**Background**

Small garages and engine rebuilders lift engines and gearboxes out of vehicles and carry them across the workshop. Most have no overhead beam. They need a rolling engine hoist: a workshop crane on wheels that one person works by hand and puts away afterwards.

**Goals**

- Lift 2 short tons (1,814 kg) at the shortest reach, and 1 1/2, 1 and 1/2 ton (1,361, 907 and 454 kg) at longer ones. The reach grows by at least 500 mm from the first rating to the last.
- At 2 ton, bring the hook down to 600 mm above the floor or lower, and up to 1,500 mm or higher.
- Need at most 400 N of hand force at any rated load, with the hook rising at least 3.5 mm for each full movement of the hand.
- Hold a raised load unattended for 10 minutes without visible sinking.
- Lower 2 ton at no more than 0.2 m/s, even with the control fully open.
- Refuse to lift more than 130% of the rated load at each setting.

**Constraints**

- The hook stays inside the wheels at every setting, so that the hoist can be rolled with its load on level concrete.
- Size in use: at most 2,300 mm long and 1,500 mm wide. Stored: at most 1,800 x 1,100 mm on the floor.
- Mass: at most 120 kg, so that two people can load it into a van.
- A static proof load of 150% at each setting leaves no permanent set.
- Indoor use, with oil, damp and knocks from tools.
- 2,000 hoists a year.

---

## What 2 tons does to a rolling frame

The rated load is 1,814 x 9.81 = 17.8 kN. With the boom level, the hook hangs 1,198 mm ahead of the rear casters' swivels; the front ones stand 1,888 mm ahead. Each front caster therefore bears 17.8 x 1,198 / 1,888 / 2 = 5.6 kN, or about 6.0 kN with the hoist's own weight.

The 150% proof load sets the frame. In S355 a nominal stress of 355 / 1.5 = 237 MPa at rated load is the ceiling.

## Post, boom and ram as a pinned triangle

A post leans back 16° and carries a hinged boom. A hand-pumped ram pushes the boom up from 410 mm ahead of the hinge. Its 460 mm stroke swings the boom from 27° below level to 42° above.

| Choice | Alternative | Why it loses |
|---|---|---|
| Ram pinned 410 mm from the hinge | 250 mm | At least 17.8 x 1,133 / 250 = 81 kN, or 58 MPa in the same bore |
| | 600 mm | Needs 638 mm of stroke and a ram 813 mm long when closed; there is room for 593 |
| Two stays behind the post | Free-standing 80 x 80 x 6 post | 17.8 kN x 830 mm / 38.1 cm³ = 388 MPa |
| Boom with a tie over a strut | The same tube alone | 17.8 kN x 723 mm / 26.1 cm³ = 493 MPa at the ram |
| Legs that telescope | Legs hinged at the cross tube | The hinge would carry 9.0 kN·m; the sliding joint carries 2.9 |

The stays stand almost upright, 287 mm behind the post's foot. Each pulls 17.8 x 830 / 287 / 2 = 26 kN. The post's foot is thus always pressed down, and its two M16 bolts only locate it.

## Four reaches from one boom

A 60 x 60 x 6 extension slides in the 72 x 72 x 5 boom. One M16 bolt holds it in any of four holes, 220 mm apart, so the reach grows by 660 mm. The extension's worst case is the 1 ton hole: 8.9 kN x 497 mm / 19.3 cm³ = 229 MPa at the boom's mouth.

## A base that shrinks

Legs, rear tube and cross tube are 80 x 80 x 6. Their 68 mm bore takes 65 mm sliding tubes with 1.5 mm of play a side. The leg is fullest at the cross tube: 6.0 kN x 1,493 mm / 38.1 cm³ = 235 MPa. The leg extensions overlap by 220 mm and the outriggers by 160 mm. A cone-point screw locks each in a drilled hole. The hoist may lift only with all four pulled out. With the legs in, 1/2 ton tips it, so a printed label on the post, beside the pump, forbids lifting until all four are locked, as is usual on folding hoists. The label isn't in the model yet, and it won't stop a user who ignores it. The tipping risk therefore stays open until an interlock is worked out or a risk assessment shows that the label will do.

At 150% each leg extension presses up on its leg's mouth with 1.5 x 6.0 x 710 / 220 = 29 kN, and down with 20 kN at its inner end. Half goes to each side, where it bends the walls beside the corner along two lines. A wall of thickness t folds at 355 x t² / 4 for each mm of its length, and at a tube's end about 2.5 corner radii of length take part:

| Wall | Length needed | Length there |
|---|---|---|
| Leg's mouth, 6 mm | 14.5 kN x 13.5 mm / 2 / 3.2 kN = 31 mm | 25 mm |
| Extension's inner end, 4 mm | 10 kN x 6.0 mm / 2 / 1.4 kN = 21 mm | 20 mm |
| The same, 5 mm | 10 kN x 6.5 mm / 2 / 2.2 kN = 15 mm | 22 mm |

The extensions therefore have 5 mm walls. Over each leg's mouth sits a collar of 20 mm plate, 16 mm high, which bears the 29 kN by itself: 14.5 kN x 16.5 mm / 0.853 cm³ = 280 MPa.

The outriggers' 3 mm walls fall just short by the same rule. With the boom at its highest each rear caster bears about 5.2 kN, so at 150% the inner end presses with 1.5 x 5.2 x 230 / 160 = 11 kN. That needs 5.6 kN x 4.5 mm / 2 / 0.8 kN = 16 mm, and 15 mm are there. They must go to 4 mm, which adds about 1.5 kg.

The front casters bear nearly all of the load at 1/2 ton, so they lock a parked hoist. A brake pedal behind the wheel would lie 20 mm under the leg extension, where no foot gets in. Instead, an M12 wing screw on each side of the fork can be turned through one of the wheel's six holes. One of the two always faces away from the load, and with the wheel in line with the leg it reaches 25 mm past the tube above, even when tight. With the wheel askew it can end just under the tube's corner, with 22 mm between them for the fingers. The user rolls the hoist up to 47 mm, until a hole lines up, and turns that screw in by hand, some nine turns. The other front wheel's holes seldom line up at the same time, so the user then swings the hoist about the locked wheel, up to 47 mm at the other one, and locks that too. If the hoist is then pushed with 1 kN, each front wheel's screw bends with 0.5 kN x 45 / 26 x 19 mm / 0.094 cm³ = 175 MPa. With only one wheel locked, its screw would take twice that, 350 MPa, so both must be locked. A nylon patch keeps a loosened screw from turning by itself; how long it lasts is to be tested.

## Pressure, hand force and speed

The ram force peaks with the boom about 15° up: 17.8 x 1,083 / 383 = 50 kN, and 51 kN with the boom's weight. On a 42 mm bore that is 37 MPa.

A 12 mm plunger then needs 4.2 kN. The handle pivots 30 mm from the plunger and 427 mm from the hand, so the hand gives 4,165 x 30 / 427 = 293 N. The 19 mm stroke lifts the rod 19 x (12 / 42)² = 1.55 mm, and the hook at least 2.67 times that.

The valves are balls in a forged base. The outlet ball, the release ball and the seals of the piston and the cylinder's foot trap the oil. A spring-loaded ball on the pump's side opens at 42 MPa. A 0.7 mm orifice under the cylinder limits lowering, whatever the user does with the release.

## Materials and processes at 2,000 a year

This volume suits stock sections, laser-cut plate and welding fixtures. Only the valve base earns a forging die.

| Pieces | Material | Process | What it asks of the shape |
|---|---|---|---|
| Frame, boom and sliding tubes | S355 | Sawn, drilled in jigs; fixed ones MIG welded; powder coated | Stock sizes, plain mitres, play left for the coat |
| Plates, lugs, brackets, leg collars | S355; strap bracket S235 | Laser cut, welded | Stock thicknesses |
| Stays, tie | S355 flat bar | Bent, stays drilled | Inner radius over the thickness |
| Valve base | C45 | Drop forged, turned, drilled | 5° draft, straight oil ways plugged at their mouths |
| Cylinder | 42CrMo4 tube, bought quenched, tempered and honed | Turned at the ends | Lead-ins for seals |
| Rod | C45 ground bar | Turned, drilled, hard chromed | Plain diameter |
| Top nut, pump barrel | C45 | Turned from bar | Standard seal grooves in the nut, a plain bore in the barrel |
| Plunger, release spindle | 42CrMo4 | Turned from bar | Standard seal grooves |
| Piston | Ductile iron | Turned | Two holes for a pin spanner |
| Reservoir | S235 tube | Faced, drilled | Lead-ins for seals |

The oil ways cross inside the base, so it is thermally deburred and flushed before the balls go in.

Bought: 900 kg swivel casters with 90 mm iron wheels, the front pair with weld nuts for wing screws, grade 8 chain with hook, load strap, bolts, balls, seals, clevis pins, the wing screws, the grip and the label. The hinge, ram, stay and chain bolts are class 10.9 and bear on their plain shanks; thick washers keep the threads out of the plates.

## Order of assembly

1. Weld and coat the base, post and boom.
2. Screw the piston to the rod and push both in from the cylinder's foot, so that the seal never crosses the breather hole.
3. Fit the valves, then the barrel, cylinder, reservoir, top nut, plunger and socket.
4. Screw the casters under the sliding tubes, start the wing screws in the front ones and slide the tubes in.
5. Bolt on the post, then the stays; fit the lock screws.
6. Pin the ram's foot, hinge the boom, pin the rod.
7. Slide in and bolt the extension, hang the chain, stow the handle, stick on the label.

## Check against the brief

| Target | Verdict |
|---|---|
| Four ratings, reach growing by 500 mm | Met: 660 mm |
| Hook at 2 ton, 600 to 1,500 mm | Met: about 480 to 1,750 mm |
| Hand force 400 N | 293 N before friction; to be tested |
| 3.5 mm of lift a stroke | Met: 4.1 mm at the least |
| Holding for 10 minutes | To be tested |
| Lowering at 0.2 m/s | Estimated at 0.15 m/s; to be tested |
| Refusing 130% | At 2 ton it stops at 115 to 122% by calculation, depending on the boom's height, but before the spring's tolerance; each valve must be set on a gauge. Missed at the other settings: up to about 1.35, 1.7 and 3.0 times the rating |
| Hook inside the wheels | Met: at 1/2 ton 30 mm behind the front swivels, 10 mm if the wheels trail backwards |
| Size in use | Met: 2,040 x 1,350 mm, casters swung outwards and wing screws loosened |
| Stored size | Met: 1,600 x 1,010 mm |
| Mass 120 kg | Missed: about 147 kg, and the linkage that the overload valve still needs, the outriggers' 4 mm walls and any heavier leg section add to it. Would the buyer accept it if the boom extension and all four sliding tubes, about 36 kg with chain and casters, are loaded apart? |
| 150% without set | Not shown: the leg reaches 235 of 237 MPa before the tube's tolerances, and the outriggers' walls fall short. The leg needs a stronger section or steel and the outriggers 4 mm walls; then to be tested |
| Oil, damp and knocks | Powder coat, paint and chrome, but the sliding tubes still need a finish that stands the sliding; wear to be tested |
| 2,000 a year | Processes chosen for it; not costed |

The mass is the price of the proof load: the fixed base tubes alone are 3.97 m at 13.4 kg/m, or 53 kg. Even so, the leg has almost no margin. At 150% the trapped oil reaches about 55 MPa, above the ram's 51 MPa design pressure, so the proof test must cover the ram too. The cylinder's neck, 2.45 mm thick at its pilot, then bears up to about 55 x 21 / 2.45 = 471 MPa, where normalised C45 yields at some 340. There is no room to thicken it, so the tube is quenched and tempered 42CrMo4, which yields at 650 MPa or more. The thread at its foot carries most if the piston stands on its stop: 55 x 1,728 mm² = 95 kN. Borne by half of the thread's 8.5 mm, that is 95,000 / (π x 49 x 8.5 / 2) = 145 MPa of shear in the valve base, where C45 gives way at some 175.

The overload valve senses only pressure, so at the longer reaches the user must keep to the rating of each hole. The valve's opening pressure must instead drop with each longer hole, set by the extension itself through a linkage still to be worked out. The model below doesn't have this linkage, and the hoist can't be released without it. The front wheels lock but their swivels don't, so a push can still shift a parked load by some 40 mm. The rear wheels don't lock, and the hoist is for level floors only. The legs' tops stand 186 mm above the floor, and their collars 202 mm, so a low car must be raised first. The coat on the sliding tubes will scuff and let damp in, so a finish that stands the sliding must still be chosen.

design.py (build123d, millimetres) builds the pieces and their assembly, and ends with product, the parts list, where each made piece names the folder of its shop programs. Its other words: bodies: what moves as one, the first standing still; joins: how the copies of a body hold; joints: a tree, each at 0 in the pose drawn; stops: copies that meet at the end of a range; loops: pins that close a linkage; rolls: how it runs on the floor; springs: their two ends; order: each copy with the way it comes from, and how far; show: about six seconds of the product at work; along: threaded on before the wire is fixed; carries: the load of its use; yearly: how many are made in a year; spec: the ratings, loads, sizes and flows of such a product. Part 1 of 2:

FILE: design.py
"""Engine hoist, 2 ton, with telescoping legs and a hand-pumped 8 ton long ram."""
from math import acos, asin, atan2, cos, degrees, hypot, radians, sin, sqrt, tan

from build123d import *


def sind(a): return sin(radians(a))
def cosd(a): return cos(radians(a))
def tand(a): return tan(radians(a))


# Stock square tubes in S355, inner seams scarfed, sawn ends deburred
TUBE, POST_WALL, JIB_TUBE, JIB_WALL = 70, 6, 60, 6
BOOM_TUBE, BOOM_WALL = 72, 5                    # a little over the post, for the wall that the 150% proof load needs
# The base is a size up from the post, which S355 needs for the 150% proof load
BASE_TUBE, BASE_WALL, SLIDER, EXTENSION_WALL, OUTRIGGER_WALL = 80, 6, 65, 5, 3
CORNER = {3: 6, 4: 8, 5: 9, 6: 10}              # outer corner radius for each wall
HALF, BOOM_HALF, BASE_HALF = TUBE / 2, BOOM_TUBE / 2, BASE_TUBE / 2
PLAY = BASE_HALF - BASE_WALL - SLIDER / 2       # each side of a sliding tube
PLATE, THIN_PLATE = 8, 6
CLEAR = {6: 6.6, 8: 9, 16: 17}                  # bolt holes
PIVOT_HOLE, CLOSE_HOLE = 20.5, 16.5             # for the M20 and M16 bolts that bear on their plain shanks
VENT_D = 4                                      # in tubes that are welded shut

# Casters: 90 mm iron wheel, 610 kg on each front one at 2 ton
CASTER_H, WHEEL_D, WHEEL_W, TRAIL = 115, 90, 35, 20
CASTER_PLATE, CASTER_HOLES, CASTER_IN, CASTER_BOLT_LEN = (96, 56, 3.5), (76, 28), 50, 18
AXLE_D, FORK_GAP, FORK_T, CROWN_D = 12, 38, 4, 58
# A wing screw on each side of the front forks locks the wheel through one of its holes; drawn loosened
WHEEL_HOLES_R, BRAKE_D, BRAKE_PITCH, BRAKE_LEN, BRAKE_STROKE, BRAKE_NUT_AF, BRAKE_NUT_H = 26, 12, 1.75, 40, 16, 19, 10
BRAKE_AT = (TRAIL - WHEEL_HOLES_R * cosd(60), WHEEL_D / 2 - CASTER_H + WHEEL_HOLES_R * sind(60))

# Base; the hoist lifts only with all four sliding tubes pulled out and locked
BASE_Z = CASTER_H + SLIDER / 2 - PLAY
REAR_LEN, OUTRIGGER_LEN, OUTRIGGER_OUT = 760, 440, 280
SPLAY, LEG_Y, LEG_LEN = 8, 222, 1375
EXTENSION_LEN, EXTENSION_OUT = 760, 540
LEG_COLLAR_T, LEG_COLLAR_H, LEG_COLLAR_DROP = 20, 16, 60    # over each leg's mouth, where the extension presses up with 29 kN at 150%
REAR_LOCK, LEG_LOCK = 35, 45                    # lock screws, back from each mouth
WELD_NUT_AF, WELD_NUT_H, WELD_NUT_HOLE, LOCK_LEN = 22, 11, 17, 40
LOCK_TIP, LOCK_HOLE = 4, 10                     # the screw's cone finds a hole in the pulled-out tube and clamps it to the far wall
ASIDE = PLAY - 0.2                              # all the play that the powder coat leaves
LOCK_IN = BASE_WALL + PLAY + ASIDE + (LOCK_HOLE - LOCK_TIP) / 2
SLEEVE_D, SLEEVE_HOLE, SLEEVE_LEN = 30, 30.2, 94    # welded through each leg, square to the stay that lies on its end
CROSS_X = 368
CROSS_LEN = 2 * (LEG_Y + (CROSS_X - BASE_HALF) * tand(SPLAY) - BASE_HALF / cosd(SPLAY))
LOOP_AT, LOOP_D, LOOP_R = 1250, 8, 15           # takes the hook of a strap that steadies the load
LOOP_PATH = [(-30, 14), (0, 68), (30, 14)]
STRAP_AT, STRAP_W, STRAP_TOP, REEL_DROP, REEL_D, REEL_W = 1240, 36, 59, 54, 44, 30

# Post
LEAN, POST_LEN = 16, 1104
FOOT_PLATE, FOOT_BOLT_Y = (84, 200), 78         # the load presses the foot down, so 100 Nm do for its bolts
FOOT_Z = BASE_Z + BASE_HALF + PLATE
CAP_W, CAP_T, CHEEK_W, HEAD_H, HEAD_GAP, PIVOT_UP = 76, 12, 70, 96, BOOM_TUBE + 2, 56
RAM_PIN_AT, RAM_PIN_OUT, BRACKET_LEN, BRACKET_TOE, BRACKET_R, LUG_GAP = 289, 79, 100, 14, 22, 34
STAY_TOP, STAY_FOOT = 1049, 42                  # along the post, along the leg
STAY_W, STAY_T, STAY_END, STAY_TAB, BAR_R = 40, 8, 26, 22, 30     # each stay pulls 26 kN at 2 ton
RING_AT, RING_D, RING_WALL, RING_LEN = 209, 30, 3, 22
HANDLE_D, HANDLE_WALL, HANDLE_LEN, GRIP_D, GRIP_BORE, GRIP_LEN = 22, 3, 490, 28, 21.3, 112
NOTCH_W, NOTCH_DEEP = 8, 12                     # takes the release lever

# Boom: x along it from the pivot, y up from the pivot
BOOM_ANGLE, BOOM_BACK, BOOM_MOUTH = 41, 40, 1076
BLOCK = 40                                      # square bar of the pivot and foot blocks
BOOM_UP = BLOCK / 2 + BOOM_HALF
FIRST_HOLE, HOLE_PITCH, RATINGS_KG, SETTING = 235, 220, (1814, 1361, 907, 454), 2
BOOM_HOLES = [FIRST_HOLE + i * HOLE_PITCH for i in range(len(RATINGS_KG))]
JIB_TAIL, JIB_REACH, JIB_NOSE, CHAIN_DROP = 100, 898, 43, 12
JIB_LEN = JIB_TAIL + JIB_REACH + JIB_NOSE
SLOT_LEN, SLOT_W, SLOT_BACK = 84, 12, 6
ROD_PIN_AT, LUG_BACK, LUG_FRONT, LUG_DROP = 410, 42, 46, 18
STRUT_AT, STRUT, STRUT_W, STRUT_WALL, STRUT_LEN = 372, 30, 50, 3, 90
COLLAR, COLLAR_WALL, COLLAR_LEN = 80, 3, 95
TIE_W, TIE_T, TIE_START, TIE_FOOT, TIE_FLAT = 50, 10, -25, 70, 42
CHAIN_WIRE, CHAIN_PITCH, CHAIN_INSIDE, CHAIN_LINKS = 10, 40, 15, 6
END_PITCH, END_INSIDE = 45, 18                  # the end link takes the M16 bolt

# Ram: z along it from the foot pin; takes 0.7 litre of oil, up to the filler hole; 51 kN and 37 MPa at 2 ton
# Cylinder threads ISO 261 M50 x 1.5, O-rings squeezed 20%
BORE, ROD_D, STROKE, STROKE_LEFT = 42, 32, 460, 8
RAM_PLATE_Z, RAM_PLATE_BACK, RAM_PLATE_FRONT, RAM_PLATE_W = 25, 48, 72, 120
BODY_Z = RAM_PLATE_Z + PLATE
FLANGE, FLANGE_H, FLANGE_SCREWS, COUNTERSINK_D, DRAFT = (92, 116), 8, (64, 88), 13.5, 5
BOSS_D, PUMP_BOSS_D, RIB, RIB_H = 83, 38, (30, 108), 41
SHOULDER, SPIGOT_TOP, FLOOR = 44, 54, 36        # heights in the valve base
TANK_D, TANK_WALL, TANK_LEN, FILLER_AT, FILLER_D, FILLER_NECK_D = 74, 2, 508, 408, 8, 9
SPIGOT_D, TANK_GROOVE_D, GROOVE_W, TANK_GROOVE_AT = 69.6, 66, 3.3, 2
CYLINDER_D, CYLINDER_THREAD, FINE, CYLINDER_NECK, LEAD_IN = 52, 50, 1.5, 18, 0.7
THREAD_CORE = CYLINDER_THREAD - FINE
RELIEF_W, INNER_RELIEF_W, INNER_RELIEF_D, RELIEF_DEEP = 3, 4, 50.5, 1.1
# The cylinder's pilot enters an O-ring and its backup ring in the base, so that a strap wrench tightens it
PILOT_D, PILOT_LEN, PILOT_BORE, PILOT_DEEP, PILOT_GROOVE_D, PILOT_GROOVE_AT, PILOT_GROOVE_W = 46.9, 7, 47, 6.5, 50.1, 1, 4
FOOT_NECK = SPIGOT_TOP - FLOOR + RELIEF_W
SOCKET_DEEP = 16                                # threaded socket of the top nut
NUT_SKIRT, NUT_RIM, NUT_HEX, NUT_AF, GUIDE_D = 23, 7, 8, 46, 32.1
NUT_H = NUT_SKIRT + NUT_RIM + NUT_HEX
ROD_GROOVE_AT, ROD_GROOVE_D, WIPER_D, WIPER_H = 23, 36, 40, 4
NUT_Z = BODY_Z + SHOULDER + TANK_LEN - NUT_SKIRT
CYLINDER_Z = BODY_Z + FLOOR
CYLINDER_LEN = NUT_Z + SOCKET_DEEP - 2 - CYLINDER_Z
PISTON_LEN = NUT_Z + SOCKET_DEEP - CYLINDER_Z - STROKE
PISTON_D, PISTON_LAND, PISTON_NECK_D, RECESS_D, RECESS_H = 41.9, 26, 39, 32, 3
PISTON_GROOVE_AT, PISTON_GROOVE_W, PISTON_GROOVE_D, BACKUP_T = 8, 6, 36.4, 1.2
STUD_D, STUD_PITCH, STUD_LEN, STUD_RELIEF, STUD_RELIEF_DEEP = 16, 2, 22, 4, 1.5
PISTON_TAP, PISTON_DRILL = 26, 31
SPANNER_PIN, SPANNER_SPAN, SPANNER_DEEP = 5, 22, 5     # a pin spanner draws the piston tight, against a bar through the rod's eye
BREATHER_AT = CYLINDER_LEN - 22                 # beyond the seal's travel; the top nut stops the piston, and the overload valve opens

# Pump: 12 mm plunger, 19 mm stroke, the rod rises 1.55 mm a stroke; 300 N on the grip at 2 ton, before friction
# Barrel thread ISO 261 M20 x 1.5 on a DIN 7603 sealing ring
PUMP_X, PUMP_BORE, PLUNGER_D, PLUNGER_LEN = 53, 12, 11.95, 52
BARREL_THREAD, BARREL_NECK, BARREL_AF, BARREL_HEX, BARREL_D, BARREL_H, PUMP_WASHER_T = 20, 11, 27, 12, 24, 40, 1.5
# Plunger and barrel fill the chamber, which leaves 0.9 cm3 over the outlet for air against a stroke of 2.1 cm3
PUMP_HOLE_DEEP, STEM_D, STEM_BORE = 14.5, 8, 3
FORK_D, FORK_AF, FORK_PIN, FORK_H, FORK_ROOT, FORK_SLOT = 20, 16, 24, 33, 3, 6.4
SMALL_GROOVE_D, SMALL_GROOVE_W, PLUNGER_GROOVE_AT, PLUNGER_GROOVE_W = 8.8, 2.7, 4, 4
PIN_D, PIN_HOLE, PIN_GRIP, EYE_R = 8, 8.2, 16.6, 9
LEVER_ARM, LEVER_UP, PUMP_SWING, LINK_LEN, LINK_T = 30, 14, 40, 76, 5
SOCKET_D, SOCKET_BORE, SOCKET_LEN, HANDLE_IN, SOCKET_CHAMFER, SOCKET_FRONT = 28, 23, 74, 69, 2, 32
BARREL_Z = BODY_Z + SHOULDER + PUMP_WASHER_T
PUMP_PIN_Z = BARREL_Z + BARREL_H + FORK_PIN
LINK_SWING = degrees(asin(LEVER_ARM * (1 - cosd(PUMP_SWING)) / LINK_LEN))
PUMP_STROKE = LEVER_ARM * sind(PUMP_SWING) - LINK_LEN * (1 - cosd(LINK_SWING))

# Valves, in the valve base: ISO 3290 balls struck once into their seats, spindle thread ISO 261 M10 x 1
# Thermal deburring takes the burrs off the crossings of the oil ways; the base is flushed before the balls go in
PORT_D, PORT_R, BALL_D = 4, 29, 7
SUCTION_Z, SUCTION_ANGLE, DELIVERY_Z = 5.5, 30, 15
INLET_SEAT, OUTLET_SEAT, CHECK_ROOM, KEEPER_H = 10, 19, 12, 5
BALL_RISE = sqrt(BALL_D**2 - PORT_D**2) / 2
STEM_END = INLET_SEAT + CHECK_ROOM - SHOULDER - PUMP_WASHER_T     # the barrel's stem is the inlet spring's seat
GALLERY_D, GALLERY_SEAT, GALLERY_BALL = 5, 60, 6                  # a screw presses a ball into the delivery gallery's mouth
GALLERY_BALL_X = GALLERY_SEAT + sqrt(GALLERY_BALL**2 - GALLERY_D**2) / 2
RESTRICTOR_D, RESTRICTOR_LEN = 0.7, 4           # in the drain: 2 ton come down at 0.15 m/s with the release wide open
RESTRICTOR_HEAD = (7, 2.5)                      # tightens on the floor of the cylinder's socket, within the piston's recess
CHECK_SPRING_D, CHECK_WIRE, CHECK_COILS, CHECK_FREE = 6.8, 0.4, 5, 8.5
CHECK_SPRING_UP = BALL_RISE + sqrt(BALL_D**2 - (CHECK_SPRING_D - 2 * CHECK_WIRE)**2) / 2
RELEASE_Z, RELEASE_SEAT, DRAIN_Y, SPINDLE_BORE, SEAL_DEEP = 28, 18, 12, 12, 9
SPINDLE_NOSE_D, SPINDLE_THREAD, SPINDLE_PITCH, SPINDLE_RELIEF_DEEP, SPINDLE_D, KNOB_D = 6, 10, 1, 0.8, 11.9, 15
NOSE_END, THREAD_END, SHANK_START, SPINDLE_GROOVE_AT, KNOB_START, SPINDLE_LEN = 7, 18, 20, 22, 33, 57
TOMMY_AT, TOMMY_D, TOMMY_LEN, RIDGE = 50, 6, 70, 0.02
SPINDLE_Y = RELEASE_SEAT + BALL_RISE + BALL_D / 2
OVERLOAD_APEX, ORIFICE_D, OVERLOAD_BALL, ADJUSTER_Y, PLUG_LEN = 9, 2, 4, 43.8, 8
OVERLOAD_THREAD = 14                            # M14 x 1.5, whose core lets in the holder of the orifice's drill
GUIDE_FLANGE_D, GUIDE_FLANGE, GUIDE_STEM_D, GUIDE_LEN = 11, 2.5, 5.5, 9
OVERLOAD_SPRING_D, OVERLOAD_WIRE, OVERLOAD_COILS, OVERLOAD_FREE = 9.5, 1.8, 7, 24.2     # 140 N: lifts at 42 MPa, 115% of the 2 ton load
POINT = 1 / tand(59)                            # height of a drill's point for each mm of radius
OVERLOAD_BALL_Y = OVERLOAD_APEX + OVERLOAD_BALL / 2 / sind(59)
OVERLOAD_SPRING_Y = OVERLOAD_BALL_Y + OVERLOAD_BALL / 2 + GUIDE_FLANGE
OVERLOAD_FITTED = ADJUSTER_Y - PLUG_LEN - OVERLOAD_SPRING_Y

# Frames that the pieces stand in
X, Y, Z = Vector(1, 0, 0), Vector(0, 1, 0), Vector(0, 0, 1)
SIDES = (-1, 1)


def spot(place, x=0, y=0, z=0): return (place * Pos(x, y, z)).position
def way(place, x=0, y=0, z=0): return spot(place, x, y, z) - place.position
def side_view(origin, angle): return Pos(origin) * Rot(90, 0, 0) * Rot(0, 0, angle)


LEGS = [Pos(BASE_HALF, s * LEG_Y, BASE_Z) * Rot(0, 0, s * SPLAY) for s in SIDES]
REARS = [Pos(0, 0, BASE_Z) * Rot(0, 0, s * 90) for s in SIDES]
POST = side_view((CROSS_X, 0, FOOT_Z), 90 + LEAN)
PIVOT = spot(POST, POST_LEN) + Z * PIVOT_UP
BOOM = side_view(PIVOT, BOOM_ANGLE)
JIB = BOOM * Pos(BOOM_HOLES[SETTING] - JIB_TAIL, BOOM_UP)
CHAIN_PIN = spot(JIB, JIB_TAIL + JIB_REACH, -CHAIN_DROP)
RAM_PIN, ROD_PIN = spot(POST, RAM_PIN_AT, -RAM_PIN_OUT), spot(BOOM, ROD_PIN_AT)
RAM_LEN = (ROD_PIN - RAM_PIN).length
RAM = Pos(RAM_PIN) * Rot(0, degrees(atan2(ROD_PIN.X - RAM_PIN.X, ROD_PIN.Z - RAM_PIN.Z)), 0)
BODY = RAM * Pos(0, 0, BODY_Z)
PISTON_Z = CYLINDER_Z + STROKE - STROKE_LEFT
ROD_LEN = RAM_LEN - PISTON_Z - PISTON_LEN       # shoulder to eye
STAY_PIN = spot(POST, STAY_TOP)
STAY_SEAT = spot(LEGS[1], STAY_FOOT) - Y * (SLEEVE_LEN + STAY_T) / 2
STAY_LEN, STAY_OFFSET = hypot(STAY_SEAT.X - STAY_PIN.X, STAY_SEAT.Z - STAY_PIN.Z), STAY_SEAT.Y - HALF - STAY_T / 2

# Centre lines of the bent flat bars
STAY_PATH = [(-STAY_END, 0), (STAY_TAB, 0), (STAY_LEN - STAY_TAB, STAY_OFFSET), (STAY_LEN + STAY_END, STAY_OFFSET)]
TIE_END = BOOM_MOUTH - COLLAR_LEN - 5
TIE_PATH = [(TIE_START, 0), (TIE_START + TIE_FOOT, 0), (STRUT_AT - TIE_FLAT / 2, STRUT_LEN),
            (STRUT_AT + TIE_FLAT / 2, STRUT_LEN), (TIE_END - TIE_FOOT, 0), (TIE_END, 0)]


def hole(at, along, d, depth, **more):
    return dict(at=Vector(at), along=Vector(along), d=d, depth=depth, **more)


def slider_holes(length, wall, inside):
    """Four for the caster, and one for the lock screw, through both sides."""
    return [*[hole((length - CASTER_IN + i * CASTER_HOLES[0] / 2, j * CASTER_HOLES[1] / 2, -SLIDER / 2), Z, CLEAR[8], wall + 2)
              for i in SIDES for j in SIDES], hole((inside, -SLIDER / 2, -PLAY), Y, LOCK_HOLE, SLIDER + 2)]

def valve_holes():
    """The oil ways: tank, suction, inlet ball, pump, delivery, outlet ball, cylinder; release and overload back to the tank."""
    def face(half, z): return half - z * tand(DRAFT)
    def to_seat(run, d, port=PORT_D): return run - (d - port) / 2 * POINT
    inward = Vector(-cosd(SUCTION_ANGLE), sind(SUCTION_ANGLE))
    run = PUMP_X * cosd(SUCTION_ANGLE) - sqrt(PORT_R**2 - (PUMP_X * sind(SUCTION_ANGLE))**2)
    under_pump = Vector(PUMP_X, 0, SUCTION_Z)
    under_tank, mouth = under_pump + inward * run, face(PUMP_BOSS_D / 2, SUCTION_Z)
    front, near, far = PUMP_X + face(PUMP_BOSS_D / 2, DELIVERY_Z), face(RIB[1] / 2, RELEASE_Z), RIB[1] / 2
    return {
        "suction": hole(under_pump - inward * mouth, inward, 5, mouth + run, tap=6, tap_depth=11),
        "gallery plug": hole((front, 0, DELIVERY_Z), -X, 6.8, to_seat(front - GALLERY_SEAT, 6.8, GALLERY_D), tap=8, tap_depth=8),
        "delivery": hole((front, 0, DELIVERY_Z), -X, GALLERY_D, front - 1),
        "pump": hole((PUMP_X, 0, SHOULDER), -Z, BARREL_THREAD - FINE, PUMP_HOLE_DEEP, tap=BARREL_THREAD, pitch=FINE, tap_depth=12),
        "inlet": hole((PUMP_X, 0, SHOULDER), -Z, 8.5, to_seat(SHOULDER - INLET_SEAT, 8.5)),
        "inlet seat": hole((PUMP_X, 0, INLET_SEAT), -Z, PORT_D, INLET_SEAT - SUCTION_Z),
        "outlet": hole((0, 0, FLOOR), -Z, 8.5, to_seat(FLOOR - OUTLET_SEAT, 8.5), tap=10, tap_depth=7.5),
        "outlet seat": hole((0, 0, OUTLET_SEAT), -Z, PORT_D, OUTLET_SEAT - DELIVERY_Z),
        "release return": hole((0, -PORT_R, SPIGOT_TOP), -Z, PORT_D, SPIGOT_TOP - RELEASE_Z),
        "spindle seal": hole((0, -near, RELEASE_Z), Y, SPINDLE_BORE, SEAL_DEEP, countersink=13.5),
        "spindle": hole((0, -near, RELEASE_Z), Y, 9, to_seat(near - RELEASE_SEAT, 9), tap=SPINDLE_THREAD, pitch=SPINDLE_PITCH, tap_depth=22),
        "release seat": hole((0, -RELEASE_SEAT, RELEASE_Z), Y, PORT_D, RELEASE_SEAT - DRAIN_Y + 1),
        "drain": hole((0, -DRAIN_Y, FLOOR), -Z, 4.2, FLOOR - RELEASE_Z, tap=5, tap_depth=RESTRICTOR_LEN + 1.3),
        "overload": hole((0, far, DELIVERY_Z), -Y, OVERLOAD_THREAD - FINE, to_seat(far - OVERLOAD_APEX, OVERLOAD_THREAD - FINE, 0),
                         tap=OVERLOAD_THREAD, pitch=FINE, tap_depth=21.5),
        "orifice": hole((0, OVERLOAD_APEX + ORIFICE_D / 2 * POINT, DELIVERY_Z), -Y, ORIFICE_D, OVERLOAD_APEX),
        "tank outlet": hole((under_tank.X, under_tank.Y, SPIGOT_TOP), -Z, 4.2, SPIGOT_TOP - SUCTION_Z),
        "overload return": hole((0, PORT_R, SPIGOT_TOP), -Z, PORT_D, SPIGOT_TOP - DELIVERY_Z),
    }


# Jig-drilled holes of each piece
VALVE_HOLES = valve_holes()
FLANGE_SPOTS = [(i * FLANGE_SCREWS[0] / 2, j * FLANGE_SCREWS[1] / 2) for i in SIDES for j in SIDES]
SLEEVE_WAY = Y.rotate(Axis.Z, -SPLAY)

HOLES = {
    "rear_tube": [hole((x, -BASE_HALF, 0), Y, WELD_NUT_HOLE, BASE_WALL + 2) for x in (REAR_LOCK, REAR_LEN - REAR_LOCK)],
    "leg": [hole(X * STAY_FOOT - SLEEVE_WAY * SLEEVE_LEN / 2, SLEEVE_WAY, SLEEVE_HOLE, SLEEVE_LEN),
            hole((LEG_LEN - LEG_LOCK, -BASE_HALF, 0), Y, WELD_NUT_HOLE, BASE_WALL + 2)],
    "cross_tube": [hole((CROSS_LEN / 2 + s * FOOT_BOLT_Y, 0, BASE_HALF), -Z, CLEAR[16], BASE_TUBE + 2) for s in SIDES],
    "sleeve": [hole((0, 0, 0), Z, CLOSE_HOLE, SLEEVE_LEN + 2)],
    "leg_extension": slider_holes(EXTENSION_LEN, EXTENSION_WALL, EXTENSION_LEN - EXTENSION_OUT - LEG_LOCK),
    "outrigger": slider_holes(OUTRIGGER_LEN, OUTRIGGER_WALL, OUTRIGGER_LEN - OUTRIGGER_OUT - REAR_LOCK),
    "post": [hole((STAY_TOP, 0, HALF), -Z, CLOSE_HOLE, TUBE + 2)],
    "stay": [hole((x, y - STAY_T / 2, 0), Y, CLOSE_HOLE, STAY_T + 2) for x, y in ((0, 0), (STAY_LEN, STAY_OFFSET))],
    "boom": [hole((BOOM_BACK + x, 0, BOOM_HALF), -Z, CLEAR[16], BOOM_TUBE + 2) for x in BOOM_HOLES],
    "strut": [hole((STRUT_LEN / 2, 0, -STRUT_W / 2), Z, VENT_D, STRUT_WALL + 2)],
    "pivot_block": [hole((0, 0, BOOM_HALF), -Z, PIVOT_HOLE, BOOM_TUBE + 2)],
    "foot_block": [hole((0, BLOCK / 2 - RAM_PLATE_Z, ROD_D / 2), -Z, CLOSE_HOLE, ROD_D + 2)],
    "boom_extension": [hole((JIB_TAIL, 0, JIB_TUBE / 2), -Z, CLEAR[16], JIB_TUBE + 2),
                       hole((JIB_TAIL + JIB_REACH, -CHAIN_DROP, JIB_TUBE / 2), -Z, CLEAR[16], JIB_TUBE + 2)],
    "valve_base": [*VALVE_HOLES.values(), *[hole((x, y, 0), Z, 5, FLANGE_H + 4, tap=6, tap_depth=FLANGE_H + 2) for x, y in FLANGE_SPOTS]],
    "cylinder": [hole((0, CYLINDER_D / 2, BREATHER_AT), -Y, PORT_D, 7)],
    "reservoir": [hole((0, -TANK_D / 2, FILLER_AT), Y, FILLER_D, TANK_WALL + 2)],
    "piston": [hole((s * SPANNER_SPAN / 2, 0, RECESS_H), Z, SPANNER_PIN, SPANNER_DEEP) for s in SIDES],
    "rod": [hole((0, -s * ROD_D / 2, ROD_LEN), Y * s, CLOSE_HOLE, ROD_D + 2, countersink=22) for s in SIDES],
    "release_spindle": [hole((0, -KNOB_D / 2, TOMMY_AT), Y, TOMMY_D, KNOB_D + 2)],
}


# Shapes that several pieces share
def drilled(part, holes):
    """The part with drilled holes; each ends in the drill's point, and threads show at their major diameter."""
    with BuildPart() as p:
        add(part)
        for h in holes:
            with Locations(Plane(h["at"], z_dir=h["along"])):
                add(bit(h["d"], h["depth"]), mode=Mode.SUBTRACT)
                if "countersink" in h:
                    add(turned([(0, -2), (h["countersink"] / 2 + 2, -2), (0, h["countersink"] / 2)]), mode=Mode.SUBTRACT)
                if "tap" in h:
                    add(turned([(0, -2), (h["tap"] / 2, -2), (h["tap"] / 2, h["tap_depth"]), (0, h["tap_depth"])]), mode=Mode.SUBTRACT)
    return p.part


def bit(d, depth):
    return turned([(0, -2), (d / 2, -2), (d / 2, depth), (0, depth + d / 2 * POINT)])


def turned(profile):
    """A profile of (radius, z) revolved about z."""
    with BuildPart() as p:
        with BuildSketch(Plane.XZ):
            with BuildLine():
                Polyline(*profile, close=True)
            make_face()
        revolve(axis=Axis.Z)
    return p.part


def groove(d, root, z, width):
    """Profile points of a groove in diameter d."""
    return [(d / 2, z), (root / 2, z), (root / 2, z + width), (d / 2, z + width)]


def ring(outer, inner, length):
    with BuildPart() as p:
        with BuildSketch():
            Circle(outer / 2)
            Circle(inner / 2, mode=Mode.SUBTRACT)
        extrude(amount=length)
    return p.part


def box_tube(size, wall, length, start=0, end=0, wide=None):
    """Square or rectangular tube along x from 0, with its ends mitred about z."""
    wide = wide or size
    with BuildPart() as p:
        with BuildSketch(Plane.YZ.offset(-size)):
            RectangleRounded(size, wide, CORNER[wall])
            RectangleRounded(size - 2 * wall, wide - 2 * wall, CORNER[wall] - wall, mode=Mode.SUBTRACT)
        extrude(amount=length + 2 * size)
        split(bisect_by=Plane((0, 0, 0), z_dir=(cosd(start), -sind(start), 0)))
        split(bisect_by=Plane((length, 0, 0), z_dir=(-cosd(end), sind(end), 0)))
    return p.part


def bent(path, radius, section):
    """A section swept along a centre line with rounded corners, in the xy plane."""
    with BuildPart() as p:
        with BuildLine() as line:
            FilletPolyline(*path, radius=radius)
        with BuildSketch(Plane(path[0], x_dir=Z, z_dir=Vector(path[1]) - Vector(path[0]))):
            add(section)
        sweep(path=line.line)
    return p.part


def square_bar(length):
    with BuildPart() as p:
        Box(BLOCK, BLOCK, length)
    return p.part


# Base
def make_rear_tube():
    return drilled(box_tube(BASE_TUBE, BASE_WALL, REAR_LEN), HOLES["rear_tube"])


def make_leg():
    return drilled(box_tube(BASE_TUBE, BASE_WALL, LEG_LEN, start=SPLAY), HOLES["leg"])


def make_cross_tube():
    return drilled(box_tube(BASE_TUBE, BASE_WALL, CROSS_LEN, SPLAY, -SPLAY), HOLES["cross_tube"])


def make_leg_extension():
    return drilled(box_tube(SLIDER, EXTENSION_WALL, EXTENSION_LEN), HOLES["leg_extension"])


def make_outrigger():
    return drilled(box_tube(SLIDER, OUTRIGGER_WALL, OUTRIGGER_LEN), HOLES["outrigger"])


def make_sleeve():
    return ring(SLEEVE_D, CLOSE_HOLE, SLEEVE_LEN)


def make_leg_collar():
    """Across and up from the leg's centre line; open below."""
    wide, corner = BASE_TUBE + 1, CORNER[BASE_WALL]
    with BuildPart() as p:
        with BuildSketch() as s:
            with Locations((0, BASE_HALF + LEG_COLLAR_H)):
                Rectangle(wide + 2 * LEG_COLLAR_H, LEG_COLLAR_H + LEG_COLLAR_DROP, align=(Align.CENTER, Align.MAX))
            fillet(s.vertices().group_by(Axis.Y)[-1], corner)
            RectangleRounded(wide, BASE_TUBE, corner, mode=Mode.SUBTRACT)
        extrude(amount=LEG_COLLAR_T)
    return p.part


def make_strap_loop():
    return bent(LOOP_PATH, LOOP_R, Circle(LOOP_D / 2))


def make_strap_bracket():
    with BuildPart() as p:
        with BuildSketch() as s:
            with Locations((0, STRAP_TOP)):
                Rectangle(STRAP_W, STRAP_TOP + REEL_DROP, align=(Align.CENTER, Align.MAX))
            fillet(s.vertices().group_by(Axis.Y)[-1], 3)
            with Locations((0, -REEL_DROP)):
                Circle(STRAP_W / 2)
                Circle(CLEAR[8] / 2, mode=Mode.SUBTRACT)
            with Locations((0, STRAP_TOP - 11)):
                RectangleRounded(14, 12, 4, mode=Mode.SUBTRACT)
        extrude(amount=LINK_T)
    return p.part


# Post
def make_post():
    return drilled(box_tube(TUBE, POST_WALL, POST_LEN, LEAN, LEAN), HOLES["post"])


def make_foot_plate():
    with BuildPart() as p:
        with BuildSketch():
            RectangleRounded(*FOOT_PLATE, 5)
            with GridLocations(0, 2 * FOOT_BOLT_Y, 1, 2):
                Circle(CLEAR[16] / 2, mode=Mode.SUBTRACT)
            Circle(VENT_D, mode=Mode.SUBTRACT)
        extrude(amount=PLATE)
    return p.part


def make_post_cap():
    with BuildPart() as p:
        with BuildSketch():
            RectangleRounded(CAP_W, HEAD_GAP + 2 * THIN_PLATE, 2)
        extrude(amount=CAP_T)
    return p.part


def make_post_cheek():
    """Origin at the pivot."""
    with BuildPart() as p:
        with BuildSketch() as s:
            with Locations((0, CAP_T - PIVOT_UP)):
                Rectangle(CHEEK_W, HEAD_H - CAP_T, align=(Align.CENTER, Align.MIN))
            fillet(s.vertices().group_by(Axis.Y)[-1], 6)
            Circle(PIVOT_HOLE / 2, mode=Mode.SUBTRACT)
        extrude(amount=THIN_PLATE)
    return p.part


def make_ram_bracket():
    """Origin at the pin; the edge at +y is welded to the post."""
    out = RAM_PIN_OUT - HALF
    toe = Vector(-BRACKET_LEN, out - BRACKET_TOE)
    slant = degrees(atan2(toe.Y, toe.X) + acos(BRACKET_R / toe.length))
    with BuildPart() as p:
        with BuildSketch():
            with BuildLine():
                edge = Polyline((BRACKET_R, 0), (BRACKET_R, out), (toe.X, out), toe, (BRACKET_R * cosd(slant), BRACKET_R * sind(slant)))
                ThreePointArc(edge @ 1, (0, -BRACKET_R), edge @ 0)
            make_face()
            Circle(CLOSE_HOLE / 2, mode=Mode.SUBTRACT)
        extrude(amount=PLATE)
    return p.part


def make_handle_ring():
    return ring(RING_D, RING_D - 2 * RING_WALL, RING_LEN)


def make_stay():
    return drilled(bent(STAY_PATH, BAR_R, Rectangle(STAY_W, STAY_T)), HOLES["stay"])


def make_handle():
    with BuildPart() as p:
        add(ring(HANDLE_D, HANDLE_D - 2 * HANDLE_WALL, HANDLE_LEN))
        Box(HANDLE_D, NOTCH_W, 2 * NOTCH_DEEP, mode=Mode.SUBTRACT)
    return p.part


# Boom
def make_boom():
    return drilled(box_tube(BOOM_TUBE, BOOM_WALL, BOOM_BACK + BOOM_MOUTH), HOLES["boom"])


def make_pivot_block():
    return drilled(square_bar(BOOM_TUBE), HOLES["pivot_block"])


def make_ram_lug():
    with BuildPart() as p:
        with BuildSketch() as s:
            Polygon((-LUG_BACK, BLOCK / 2), (-LUG_BACK, -LUG_DROP), (LUG_FRONT, -LUG_DROP), (LUG_FRONT, BLOCK / 2), align=None)
            rear, front = s.vertices().group_by(Axis.Y)[0].sort_by(Axis.X)
            fillet(rear, 14)
            fillet(front, 4)
            Circle(CLOSE_HOLE / 2, mode=Mode.SUBTRACT)
        extrude(amount=PLATE)
    return p.part


def make_tie():
    return bent(TIE_PATH, BAR_R, Rectangle(TIE_W, TIE_T))


def make_strut():
    return drilled(box_tube(STRUT, STRUT_WALL, STRUT_LEN, wide=STRUT_W), HOLES["strut"])


def make_collar():
    return box_tube(COLLAR, COLLAR_WALL, COLLAR_LEN)


def make_boom_extension():
    with BuildPart() as p:
        add(drilled(box_tube(JIB_TUBE, JIB_WALL, JIB_LEN), HOLES["boom_extension"]))
        with BuildSketch(Plane.XZ.offset(JIB_TUBE / 2)):
            with Locations((JIB_TAIL + JIB_REACH - SLOT_BACK, 0)):
                SlotOverall(SLOT_LEN, SLOT_W)
        extrude(amount=-JIB_WALL, mode=Mode.SUBTRACT)
    return p.part


# Ram
def make_ram_plate():
    with BuildPart() as p:
        with BuildSketch():
            with Locations((-RAM_PLATE_BACK, 0)):
                RectangleRounded(RAM_PLATE_BACK + RAM_PLATE_FRONT, RAM_PLATE_W, 4, align=(Align.MIN, Align.CENTER))
        extrude(amount=PLATE)
        with Locations(Rot(180, 0, 0)), Locations(*FLANGE_SPOTS):
            CounterSinkHole(CLEAR[6] / 2, COUNTERSINK_D / 2, counter_sink_angle=90)
    return p.part


def make_foot_block():
    return drilled(square_bar(ROD_D), HOLES["foot_block"])


def valve_forging(top):
    """Tank boss, pump boss, valve rib and flange, drafted from the flat underside."""
    with BuildPart() as rib:
        with BuildSketch():
            RectangleRounded(*RIB, 9)
        extrude(amount=RIB_H, taper=DRAFT)
        fillet(rib.edges().group_by(Axis.Z)[-1], 4)
    with BuildPart() as p:
        with BuildSketch() as s:
            Circle(BOSS_D / 2)
            with Locations((PUMP_X / 2, 0)):
                SlotCenterToCenter(PUMP_X, PUMP_BOSS_D)
            fillet([v for v in s.vertices() if 0 < v.X < BOSS_D / 2 - 1], 5)
        extrude(amount=top, taper=DRAFT)
        add(rib.part)
        fillet([e for e in p.edges(Select.NEW) if e.center().Z > 1], 3)
        with BuildSketch():
            RectangleRounded(*FLANGE, 8)
        extrude(amount=FLANGE_H, taper=DRAFT)
        fillet([e for e in p.edges(Select.NEW) if 1 < e.center().Z < FLANGE_H - 1], 3)
        fillet(p.faces().filter_by(Plane.XY).sort_by(Axis.Z)[1].edges(), 2)
    return p.part


def make_valve_base():
    with BuildPart() as p:
        add(valve_forging(SHOULDER))
        add(turned([(0, SHOULDER), (SPIGOT_D / 2, SHOULDER), *groove(SPIGOT_D, TANK_GROOVE_D, SHOULDER + TANK_GROOVE_AT, GROOVE_W),
                    (SPIGOT_D / 2, SPIGOT_TOP - 1), (SPIGOT_D / 2 - 0.5, SPIGOT_TOP), (0, SPIGOT_TOP)]))
        add(turned([(0, FLOOR), (PILOT_BORE / 2, FLOOR), *groove(PILOT_BORE, PILOT_GROOVE_D, FLOOR + PILOT_GROOVE_AT, PILOT_GROOVE_W),
                    *groove(PILOT_BORE, INNER_RELIEF_D, FLOOR + PILOT_DEEP, RELIEF_W)[:3],
                    (CYLINDER_THREAD / 2, FLOOR + PILOT_DEEP + RELIEF_W), (CYLINDER_THREAD / 2, SPIGOT_TOP), (0, SPIGOT_TOP)]), mode=Mode.SUBTRACT)
    return drilled(p.part, HOLES["valve_base"])


def threaded_neck(d, length, relief=RELIEF_W, deep=RELIEF_DEEP):
    """Profile points of a male thread from its chamfered tip at z = 0 to the relief at its shoulder."""
    return [(d / 2 - deep, 0), (d / 2, deep), (d / 2, length - relief), (d / 2 - deep, length - relief), (d / 2 - deep, length)]


def make_cylinder():
    mouth = [(BORE / 2, 2), (BORE / 2 + LEAD_IN, 0)]
    foot = [*mouth, (PILOT_D / 2 - 0.5, 0), (PILOT_D / 2, 1), (PILOT_D / 2, PILOT_LEN),
            *[(r, PILOT_LEN + z) for r, z in threaded_neck(CYLINDER_THREAD, FOOT_NECK - PILOT_LEN)], (CYLINDER_D / 2, FOOT_NECK)]
    top = [*mouth, *threaded_neck(CYLINDER_THREAD, CYLINDER_NECK), (CYLINDER_D / 2, CYLINDER_NECK)]
    return drilled(turned(foot + [(r, CYLINDER_LEN - z) for r, z in reversed(top)]), HOLES["cylinder"])


def make_reservoir():
    bore = TANK_D / 2 - TANK_WALL
    end = [(bore, 2), (bore + LEAD_IN, 0), (TANK_D / 2, 0)]
    return drilled(turned(end + [(r, TANK_LEN - z) for r, z in reversed(end)]), HOLES["reservoir"])


NUT_GROOVE_AT = NUT_SKIRT - TANK_GROOVE_AT - GROOVE_W

def make_top_nut():
    rim = NUT_SKIRT + NUT_RIM
    with BuildPart() as p:
        add(turned([(0, 0), (SPIGOT_D / 2 - 1, 0), (SPIGOT_D / 2, 2), *groove(SPIGOT_D, TANK_GROOVE_D, NUT_GROOVE_AT, GROOVE_W),
                    (SPIGOT_D / 2, NUT_SKIRT), (TANK_D / 2, NUT_SKIRT), (TANK_D / 2, rim - 2), (TANK_D / 2 - 2, rim), (0, rim)]))
        with BuildSketch(Plane.XY.offset(rim)):
            RegularPolygon(NUT_AF / 2, 6, major_radius=False)
        extrude(amount=NUT_HEX)
        add(turned([(0, 0), (CYLINDER_THREAD / 2, 0), (CYLINDER_THREAD / 2, SOCKET_DEEP - INNER_RELIEF_W),
                    (INNER_RELIEF_D / 2, SOCKET_DEEP - INNER_RELIEF_W), (INNER_RELIEF_D / 2, SOCKET_DEEP), (GUIDE_D / 2, SOCKET_DEEP),
                    *groove(GUIDE_D, ROD_GROOVE_D, ROD_GROOVE_AT, GROOVE_W), (GUIDE_D / 2, NUT_H - WIPER_H),
                    (WIPER_D / 2, NUT_H - WIPER_H), (WIPER_D / 2, NUT_H), (0, NUT_H)]), mode=Mode.SUBTRACT)
    return p.part


def make_rod():
    stud = [(r, z - STUD_LEN) for r, z in threaded_neck(STUD_D, STUD_LEN, STUD_RELIEF, STUD_RELIEF_DEEP)]
    with BuildPart() as p:
        with BuildSketch(Plane.XZ):
            with BuildLine():
                side = Polyline((0, ROD_LEN + ROD_D / 2), (0, -STUD_LEN), *stud, (ROD_D / 2 - 0.5, 0), (ROD_D / 2, 1), (ROD_D / 2, ROD_LEN))
                TangentArc(side @ 1, side @ 0, tangent=(0, 1))
            make_face()
        revolve(axis=Axis.Z)
    return drilled(p.part, HOLES["rod"])


def make_piston():
    body = turned([(0, RECESS_H), (RECESS_D / 2, RECESS_H), (RECESS_D / 2, 0), (PISTON_D / 2 - 0.5, 0), (PISTON_D / 2, 1),
                   *groove(PISTON_D, PISTON_GROOVE_D, PISTON_GROOVE_AT, PISTON_GROOVE_W), (PISTON_D / 2, PISTON_LAND),
                   (PISTON_NECK_D / 2, PISTON_LAND + 2), (PISTON_NECK_D / 2, PISTON_LEN), (0, PISTON_LEN)])
    return drilled(body, [hole((0, 0, PISTON_LEN), -Z, STUD_D - STUD_PITCH, PISTON_DRILL, tap=STUD_D, tap_depth=PISTON_TAP), *HOLES["piston"]])


NOSE_R, NOSE_Z = BARREL_THREAD / 2 - RELIEF_DEEP, 0.5 - PUMP_HOLE_DEEP - PUMP_WASHER_T
BARREL_NOSE = [(STEM_D / 2, STEM_END), (STEM_D / 2, NOSE_Z - (NOSE_R - STEM_D / 2) * POINT), (NOSE_R, NOSE_Z)]
BARREL_DEEP = PLUNGER_LEN + 1


def make_pump_barrel():
    with BuildPart() as p:
        with BuildSketch():
            RegularPolygon(BARREL_AF / 2, 6, major_radius=False)
        extrude(amount=BARREL_HEX)
        add(turned([(0, STEM_END), *BARREL_NOSE, *[(r, z - BARREL_NECK) for r, z in threaded_neck(BARREL_THREAD, BARREL_NECK)], (0, 0)]))
        add(turned([(0, BARREL_HEX), (BARREL_D / 2, BARREL_HEX), (BARREL_D / 2, BARREL_H - 1), (BARREL_D / 2 - 1, BARREL_H), (0, BARREL_H)]))
        with Locations((0, 0, BARREL_H)):
            CounterSinkHole(PUMP_BORE / 2, PUMP_BORE / 2 + 0.5, depth=BARREL_DEEP, counter_sink_angle=60)
            Hole(STEM_BORE / 2)
    return drilled(p.part, [hole((0, 0, BARREL_H), -Z, PUMP_BORE, BARREL_DEEP)])


def make_plunger():
    with BuildPart() as p:
        add(turned([(0, -PLUNGER_LEN), (PLUNGER_D / 2 - 0.5, -PLUNGER_LEN), (PLUNGER_D / 2, 1 - PLUNGER_LEN),
                    *groove(PLUNGER_D, SMALL_GROOVE_D, PLUNGER_GROOVE_AT - PLUNGER_LEN, PLUNGER_GROOVE_W),
                    (PLUNGER_D / 2, 0), (FORK_D / 2, 0), (FORK_D / 2, FORK_H), (0, FORK_H)]))
        with Locations((0, 0, FORK_ROOT)), GridLocations((FORK_AF + FORK_SLOT) / 2, 0, 3, 1):     # the slot, and flats for the pin's head and clip
            Box(FORK_SLOT, FORK_D, FORK_H, align=(Align.CENTER, Align.CENTER, Align.MIN), mode=Mode.SUBTRACT)
        with Locations(Plane.YZ * Pos(0, FORK_PIN)):
            Hole(PIN_HOLE / 2)
    return p.part

def make_socket():
    """The handle bottoms on the closed end."""
    return turned([(0, HANDLE_IN), (SOCKET_BORE / 2, HANDLE_IN), (SOCKET_BORE / 2, 0), (SOCKET_D / 2, 0),
                   (SOCKET_D / 2, SOCKET_LEN - SOCKET_CHAMFER), (SOCKET_D / 2 - SOCKET_CHAMFER, SOCKET_LEN), (0, SOCKET_LEN)])


def make_socket_lever():
    """Origin at the plunger's pin."""
    with BuildPart() as p:
        with BuildSketch():
            with Locations((LEVER_ARM / 2, 0)):
                SlotCenterToCenter(LEVER_ARM, 2 * EYE_R)
                Rectangle(LEVER_ARM + 2 * EYE_R, LEVER_UP, align=(Align.CENTER, Align.MIN))
            with Locations((0, 0), (LEVER_ARM, 0)):
                Circle(PIN_HOLE / 2, mode=Mode.SUBTRACT)
        extrude(amount=THIN_PLATE)
    return p.part


def make_link():
    """Origin at the upper pin; the socket lands on the heel at the top of the stroke."""
    reach = LEVER_UP + SOCKET_D / 2 - sqrt(SOCKET_D**2 - FORK_SLOT**2) / 2
    heel = [Vector(along, reach).rotate(Axis.Z, -PUMP_SWING - LINK_SWING) for along in (2, 11)]
    with BuildPart() as p:
        with BuildSketch():
            with Locations((0, -LINK_LEN / 2)):
                SlotCenterToCenter(LINK_LEN, 2 * EYE_R, rotation=90)
            Polygon((0, 0), (EYE_R, -2 * EYE_R), heel[1], heel[0], (0, EYE_R), align=None)
            with Locations((0, 0), (0, -LINK_LEN)):
                Circle(PIN_HOLE / 2, mode=Mode.SUBTRACT)
        extrude(amount=LINK_T)
    return p.part


def make_link_lug():
    with BuildPart() as p:
        with BuildSketch():
            Circle(EYE_R)
            Rectangle(2 * EYE_R, PUMP_PIN_Z - LINK_LEN - BODY_Z, align=(Align.CENTER, Align.MAX))
            Circle(PIN_HOLE / 2, mode=Mode.SUBTRACT)
        extrude(amount=THIN_PLATE)
    return p.part


def make_release_spindle():
    thread = [(r, NOSE_END + z) for r, z in threaded_neck(SPINDLE_THREAD, SHANK_START - NOSE_END, SHANK_START - THREAD_END, SPINDLE_RELIEF_DEEP)]
    body = turned([(0, 0), (SPINDLE_NOSE_D / 2, 0), (SPINDLE_NOSE_D / 2, NOSE_END), *thread, (SPINDLE_D / 2, SHANK_START),
                   *groove(SPINDLE_D, SMALL_GROOVE_D, SPINDLE_GROOVE_AT, SMALL_GROOVE_W), (SPINDLE_D / 2, KNOB_START),
                   (KNOB_D / 2 - 1, KNOB_START), (KNOB_D / 2, KNOB_START + 1), (KNOB_D / 2, SPINDLE_LEN), (0, SPINDLE_LEN)])
    return drilled(body, HOLES["release_spindle"])


def make_spring_guide():
    return turned([(0, 0), (GUIDE_FLANGE_D / 2, 0), (GUIDE_FLANGE_D / 2, GUIDE_FLANGE), (GUIDE_STEM_D / 2, GUIDE_FLANGE),
                   (GUIDE_STEM_D / 2, GUIDE_LEN - 0.5), (GUIDE_STEM_D / 2 - 0.5, GUIDE_LEN), (0, GUIDE_LEN)])


def make_check_spring():
    return ring(CHECK_SPRING_D, CHECK_SPRING_D - 2 * CHECK_WIRE, CHECK_ROOM - CHECK_SPRING_UP)


def make_overload_spring():
    return ring(OVERLOAD_SPRING_D, OVERLOAD_SPRING_D - 2 * OVERLOAD_WIRE, OVERLOAD_FITTED)


# Bought parts. Thread: across flats, head, nut, lock nut
METRIC = {8: (13, 5.3, 6.8, 9.2), 14: (21, 8.8, 12.8, 17), 16: (24, 10, 14.8, 19.6), 20: (30, 12.5, 18, 24)}
# Washers: outside, bore, thickness. The thick ones let a bolt's plain shank pass through both plates
WASHER, THICK_WASHER, PIVOT_WASHER = (30, 17, 3), (30, 17.5, 8), (37, 22, 8)


def hexagon(af, height, bore=0):
    with BuildPart() as p:
        with BuildSketch():
            RegularPolygon(af / 2, 6, major_radius=False)
        extrude(amount=height)
        edge = af * 0.062
        add(turned([(bore / 2, 0), (af / 2, 0), (af * 0.58, edge), (af * 0.58, height - edge), (af / 2, height), (bore / 2, height)]), mode=Mode.INTERSECT)
    return p.part


def bolt(d, length, point=0.6):
    with BuildPart() as p:
        add(hexagon(*METRIC[d][:2]))
        add(turned([(0, 0), (d / 2, 0), (d / 2, point - length), (d / 2 - point, -length), (0, -length)]))
    return p.part


def nut(d, lock=False):
    af, _, height, locked = METRIC[d]
    with BuildPart() as p:
        add(hexagon(af, height, d))
        if lock:
            add(turned([(d / 2, height), (af * 0.47, height), (af * 0.4, locked), (d / 2, locked)]))
    return p.part


def set_screw(d, length, key, deep):
    with BuildPart() as p:
        add(turned([(0, 0), (d / 2, 0), (d / 2, 0.6 - length), (d / 2 - 0.6, -length), (0, -length)]))
        with BuildSketch():
            RegularPolygon(key / 2, 6, major_radius=False)
        extrude(amount=-deep, mode=Mode.SUBTRACT)
    return p.part


def o_ring(bore, cord):
    return Torus((bore + cord) / 2, cord / 2)


def backup_ring(outer, inner):
    with BuildPart() as p:
        add(ring(outer, inner, BACKUP_T))
        Box(outer, 0.3, 3 * BACKUP_T, align=(Align.MIN, Align.CENTER, Align.CENTER), mode=Mode.SUBTRACT)
    return p.part


def make_restrictor():
    d, high = RESTRICTOR_HEAD
    with BuildPart() as p:
        add(turned([(0, high), (d / 2, high), (d / 2, 0), (2.5, 0), (2.5, 0.6 - RESTRICTOR_LEN), (1.9, -RESTRICTOR_LEN), (0, -RESTRICTOR_LEN)]))
        with Locations((0, 0, high)):
            Box(d, 1.2, high, mode=Mode.SUBTRACT)
            Hole(RESTRICTOR_D / 2)
    return p.part


def make_clevis_pin():
    return turned([(0, 3), (6, 3), (7, 2), (7, 0), (PIN_D / 2, 0), *groove(PIN_D, 6, -PIN_GRIP, -0.75), (PIN_D / 2, -PIN_GRIP - 3), (0, -PIN_GRIP - 3)])


def make_e_clip():
    with BuildPart() as p:
        with BuildSketch():
            Circle(6)
            Circle(3, mode=Mode.SUBTRACT)
            Rectangle(6, 5.2, align=(Align.MIN, Align.CENTER), mode=Mode.SUBTRACT)
        extrude(amount=0.7)
    return p.part


def make_caster_plate():
    with BuildPart() as p:
        with BuildSketch():
            RectangleRounded(*CASTER_PLATE[:2], 6)
            with GridLocations(*CASTER_HOLES, 2, 2):
                Circle(CLEAR[8] / 2, mode=Mode.SUBTRACT)
        extrude(amount=-CASTER_PLATE[2])
        add(turned([(0, -3), (26, -3), (24, -9), (6, -9), (6, -20.1), (12, -20.1), (12, -23), (0, -23)]))     # race and kingpin
    return p.part


def make_caster_fork():
    axle = WHEEL_D / 2 - CASTER_H
    with BuildPart() as p:
        with BuildSketch(Plane.XZ):
            with BuildLine():
                edge = Polyline((TRAIL - 11, axle - 6), (3 - CROWN_D / 2, -20), (CROWN_D / 2 - 3, -20), (TRAIL + 8, axle - 4))
                ThreePointArc(edge @ 1, (TRAIL, axle - 11), edge @ 0)
            make_face()
        extrude(amount=FORK_GAP / 2 + FORK_T, both=True)
        Box(2 * CROWN_D, FORK_GAP, 2 * CASTER_H, mode=Mode.SUBTRACT)
        add(turned([(6.1, -9.1), (CROWN_D / 2 - 2, -9.1), (CROWN_D / 2, -12), (CROWN_D / 2, -20), (6.1, -20)]))
        with Locations(Pos(TRAIL, 0, axle) * Rot(90, 0, 0)):
            Cylinder(AXLE_D / 2, FORK_GAP + 2 * FORK_T)
            with Locations(Pos(0, 0, FORK_GAP / 2 + FORK_T), Pos(0, 0, -FORK_GAP / 2 - FORK_T - 5)):
                add(hexagon(16, 5))
        with Locations(Pos(BRAKE_AT[0], 0, BRAKE_AT[1]) * Rot(90, 0, 0)):     # all four forks are drilled alike
            Cylinder(BRAKE_D / 2 + 0.5, FORK_GAP + 2 * FORK_T + 2, mode=Mode.SUBTRACT)
    return p.part


def make_brake_screw():
    """Wing screw; origin under its head."""
    r = BRAKE_D / 2
    with BuildPart() as p:
        add(turned([(0, 14), (8, 14), (11, 0), (r, 0), (r, 1 - BRAKE_LEN), (r - 1, -BRAKE_LEN), (0, -BRAKE_LEN)]))
        with Locations((-16, 0, 3), (16, 0, 3)):
            Box(18, 5, 22, align=(Align.CENTER, Align.CENTER, Align.MIN))
    return p.part


def make_caster_wheel():
    r, hub = WHEEL_D / 2, FORK_GAP / 2 - 0.3
    half = [(AXLE_D / 2 + 0.05, hub), (11, hub), (13, 4), (r - 9, 4), (r - 7, WHEEL_W / 2), (r - 2, WHEEL_W / 2), (r, WHEEL_W / 2 - 4)]
    with BuildPart() as p:
        add(turned(half + [(x, -z) for x, z in reversed(half)]))
        with PolarLocations(WHEEL_HOLES_R, 6):
            Hole(8)
    return p.part


def chain_link(pitch, inside):
    """Hangs along -y from the inside of its upper bow."""
    with BuildSketch() as centre:
        with Locations((0, -pitch / 2)):
            SlotCenterToCenter(pitch - inside - 0.2, inside + CHAIN_WIRE, rotation=90)
    path = centre.wire()
    with BuildPart() as p:
        with BuildSketch(Plane(path @ 0, z_dir=path % 0)):
            Circle(CHAIN_WIRE / 2)
        sweep(path=path)
    return p.part


def make_chain():
    end, link = chain_link(END_PITCH, END_INSIDE), chain_link(CHAIN_PITCH, CHAIN_INSIDE)
    with BuildPart() as p:
        add(end)
        with Locations(*[Pos(0, -END_PITCH - i * CHAIN_PITCH) * Rot(0, 90 * (i + 1), 0) for i in range(CHAIN_LINKS)]):
            add(link)
    return p.part


def make_hook():
    """Hangs along -y from the inside of its eye."""
    eye, bowl, drop = 8, 23, 66
    with BuildPart() as p:
        with BuildLine() as spine:
            Spline((0, -2 * eye - CHAIN_WIRE / 2), (-bowl + 6, -drop + 22), (-bowl, -drop), (0, -drop - bowl), (bowl, -drop), (bowl + 2, -drop + 18),
                   tangents=[(-0.3, -1), (0.2, 1)])
        for at, d in ((0, 13), (0.2, 18), (0.4, 22), (0.55, 22), (0.7, 18), (0.85, 13), (1, 8)):
            with BuildSketch(Plane(spine.line @ at, x_dir=Z, z_dir=spine.line % at)):
                Circle(d / 2)
        sweep(path=spine.line, multisection=True)
        with Locations((0, -eye)):
            Torus(eye + CHAIN_WIRE / 2, CHAIN_WIRE / 2)
    return p.part


def make_strap_reel():
    return turned([(0, -15), (4, -15), (4, 0), (REEL_D / 2, 0), (REEL_D / 2, REEL_W - 3), (REEL_D / 2 - 3, REEL_W), (0, REEL_W)])
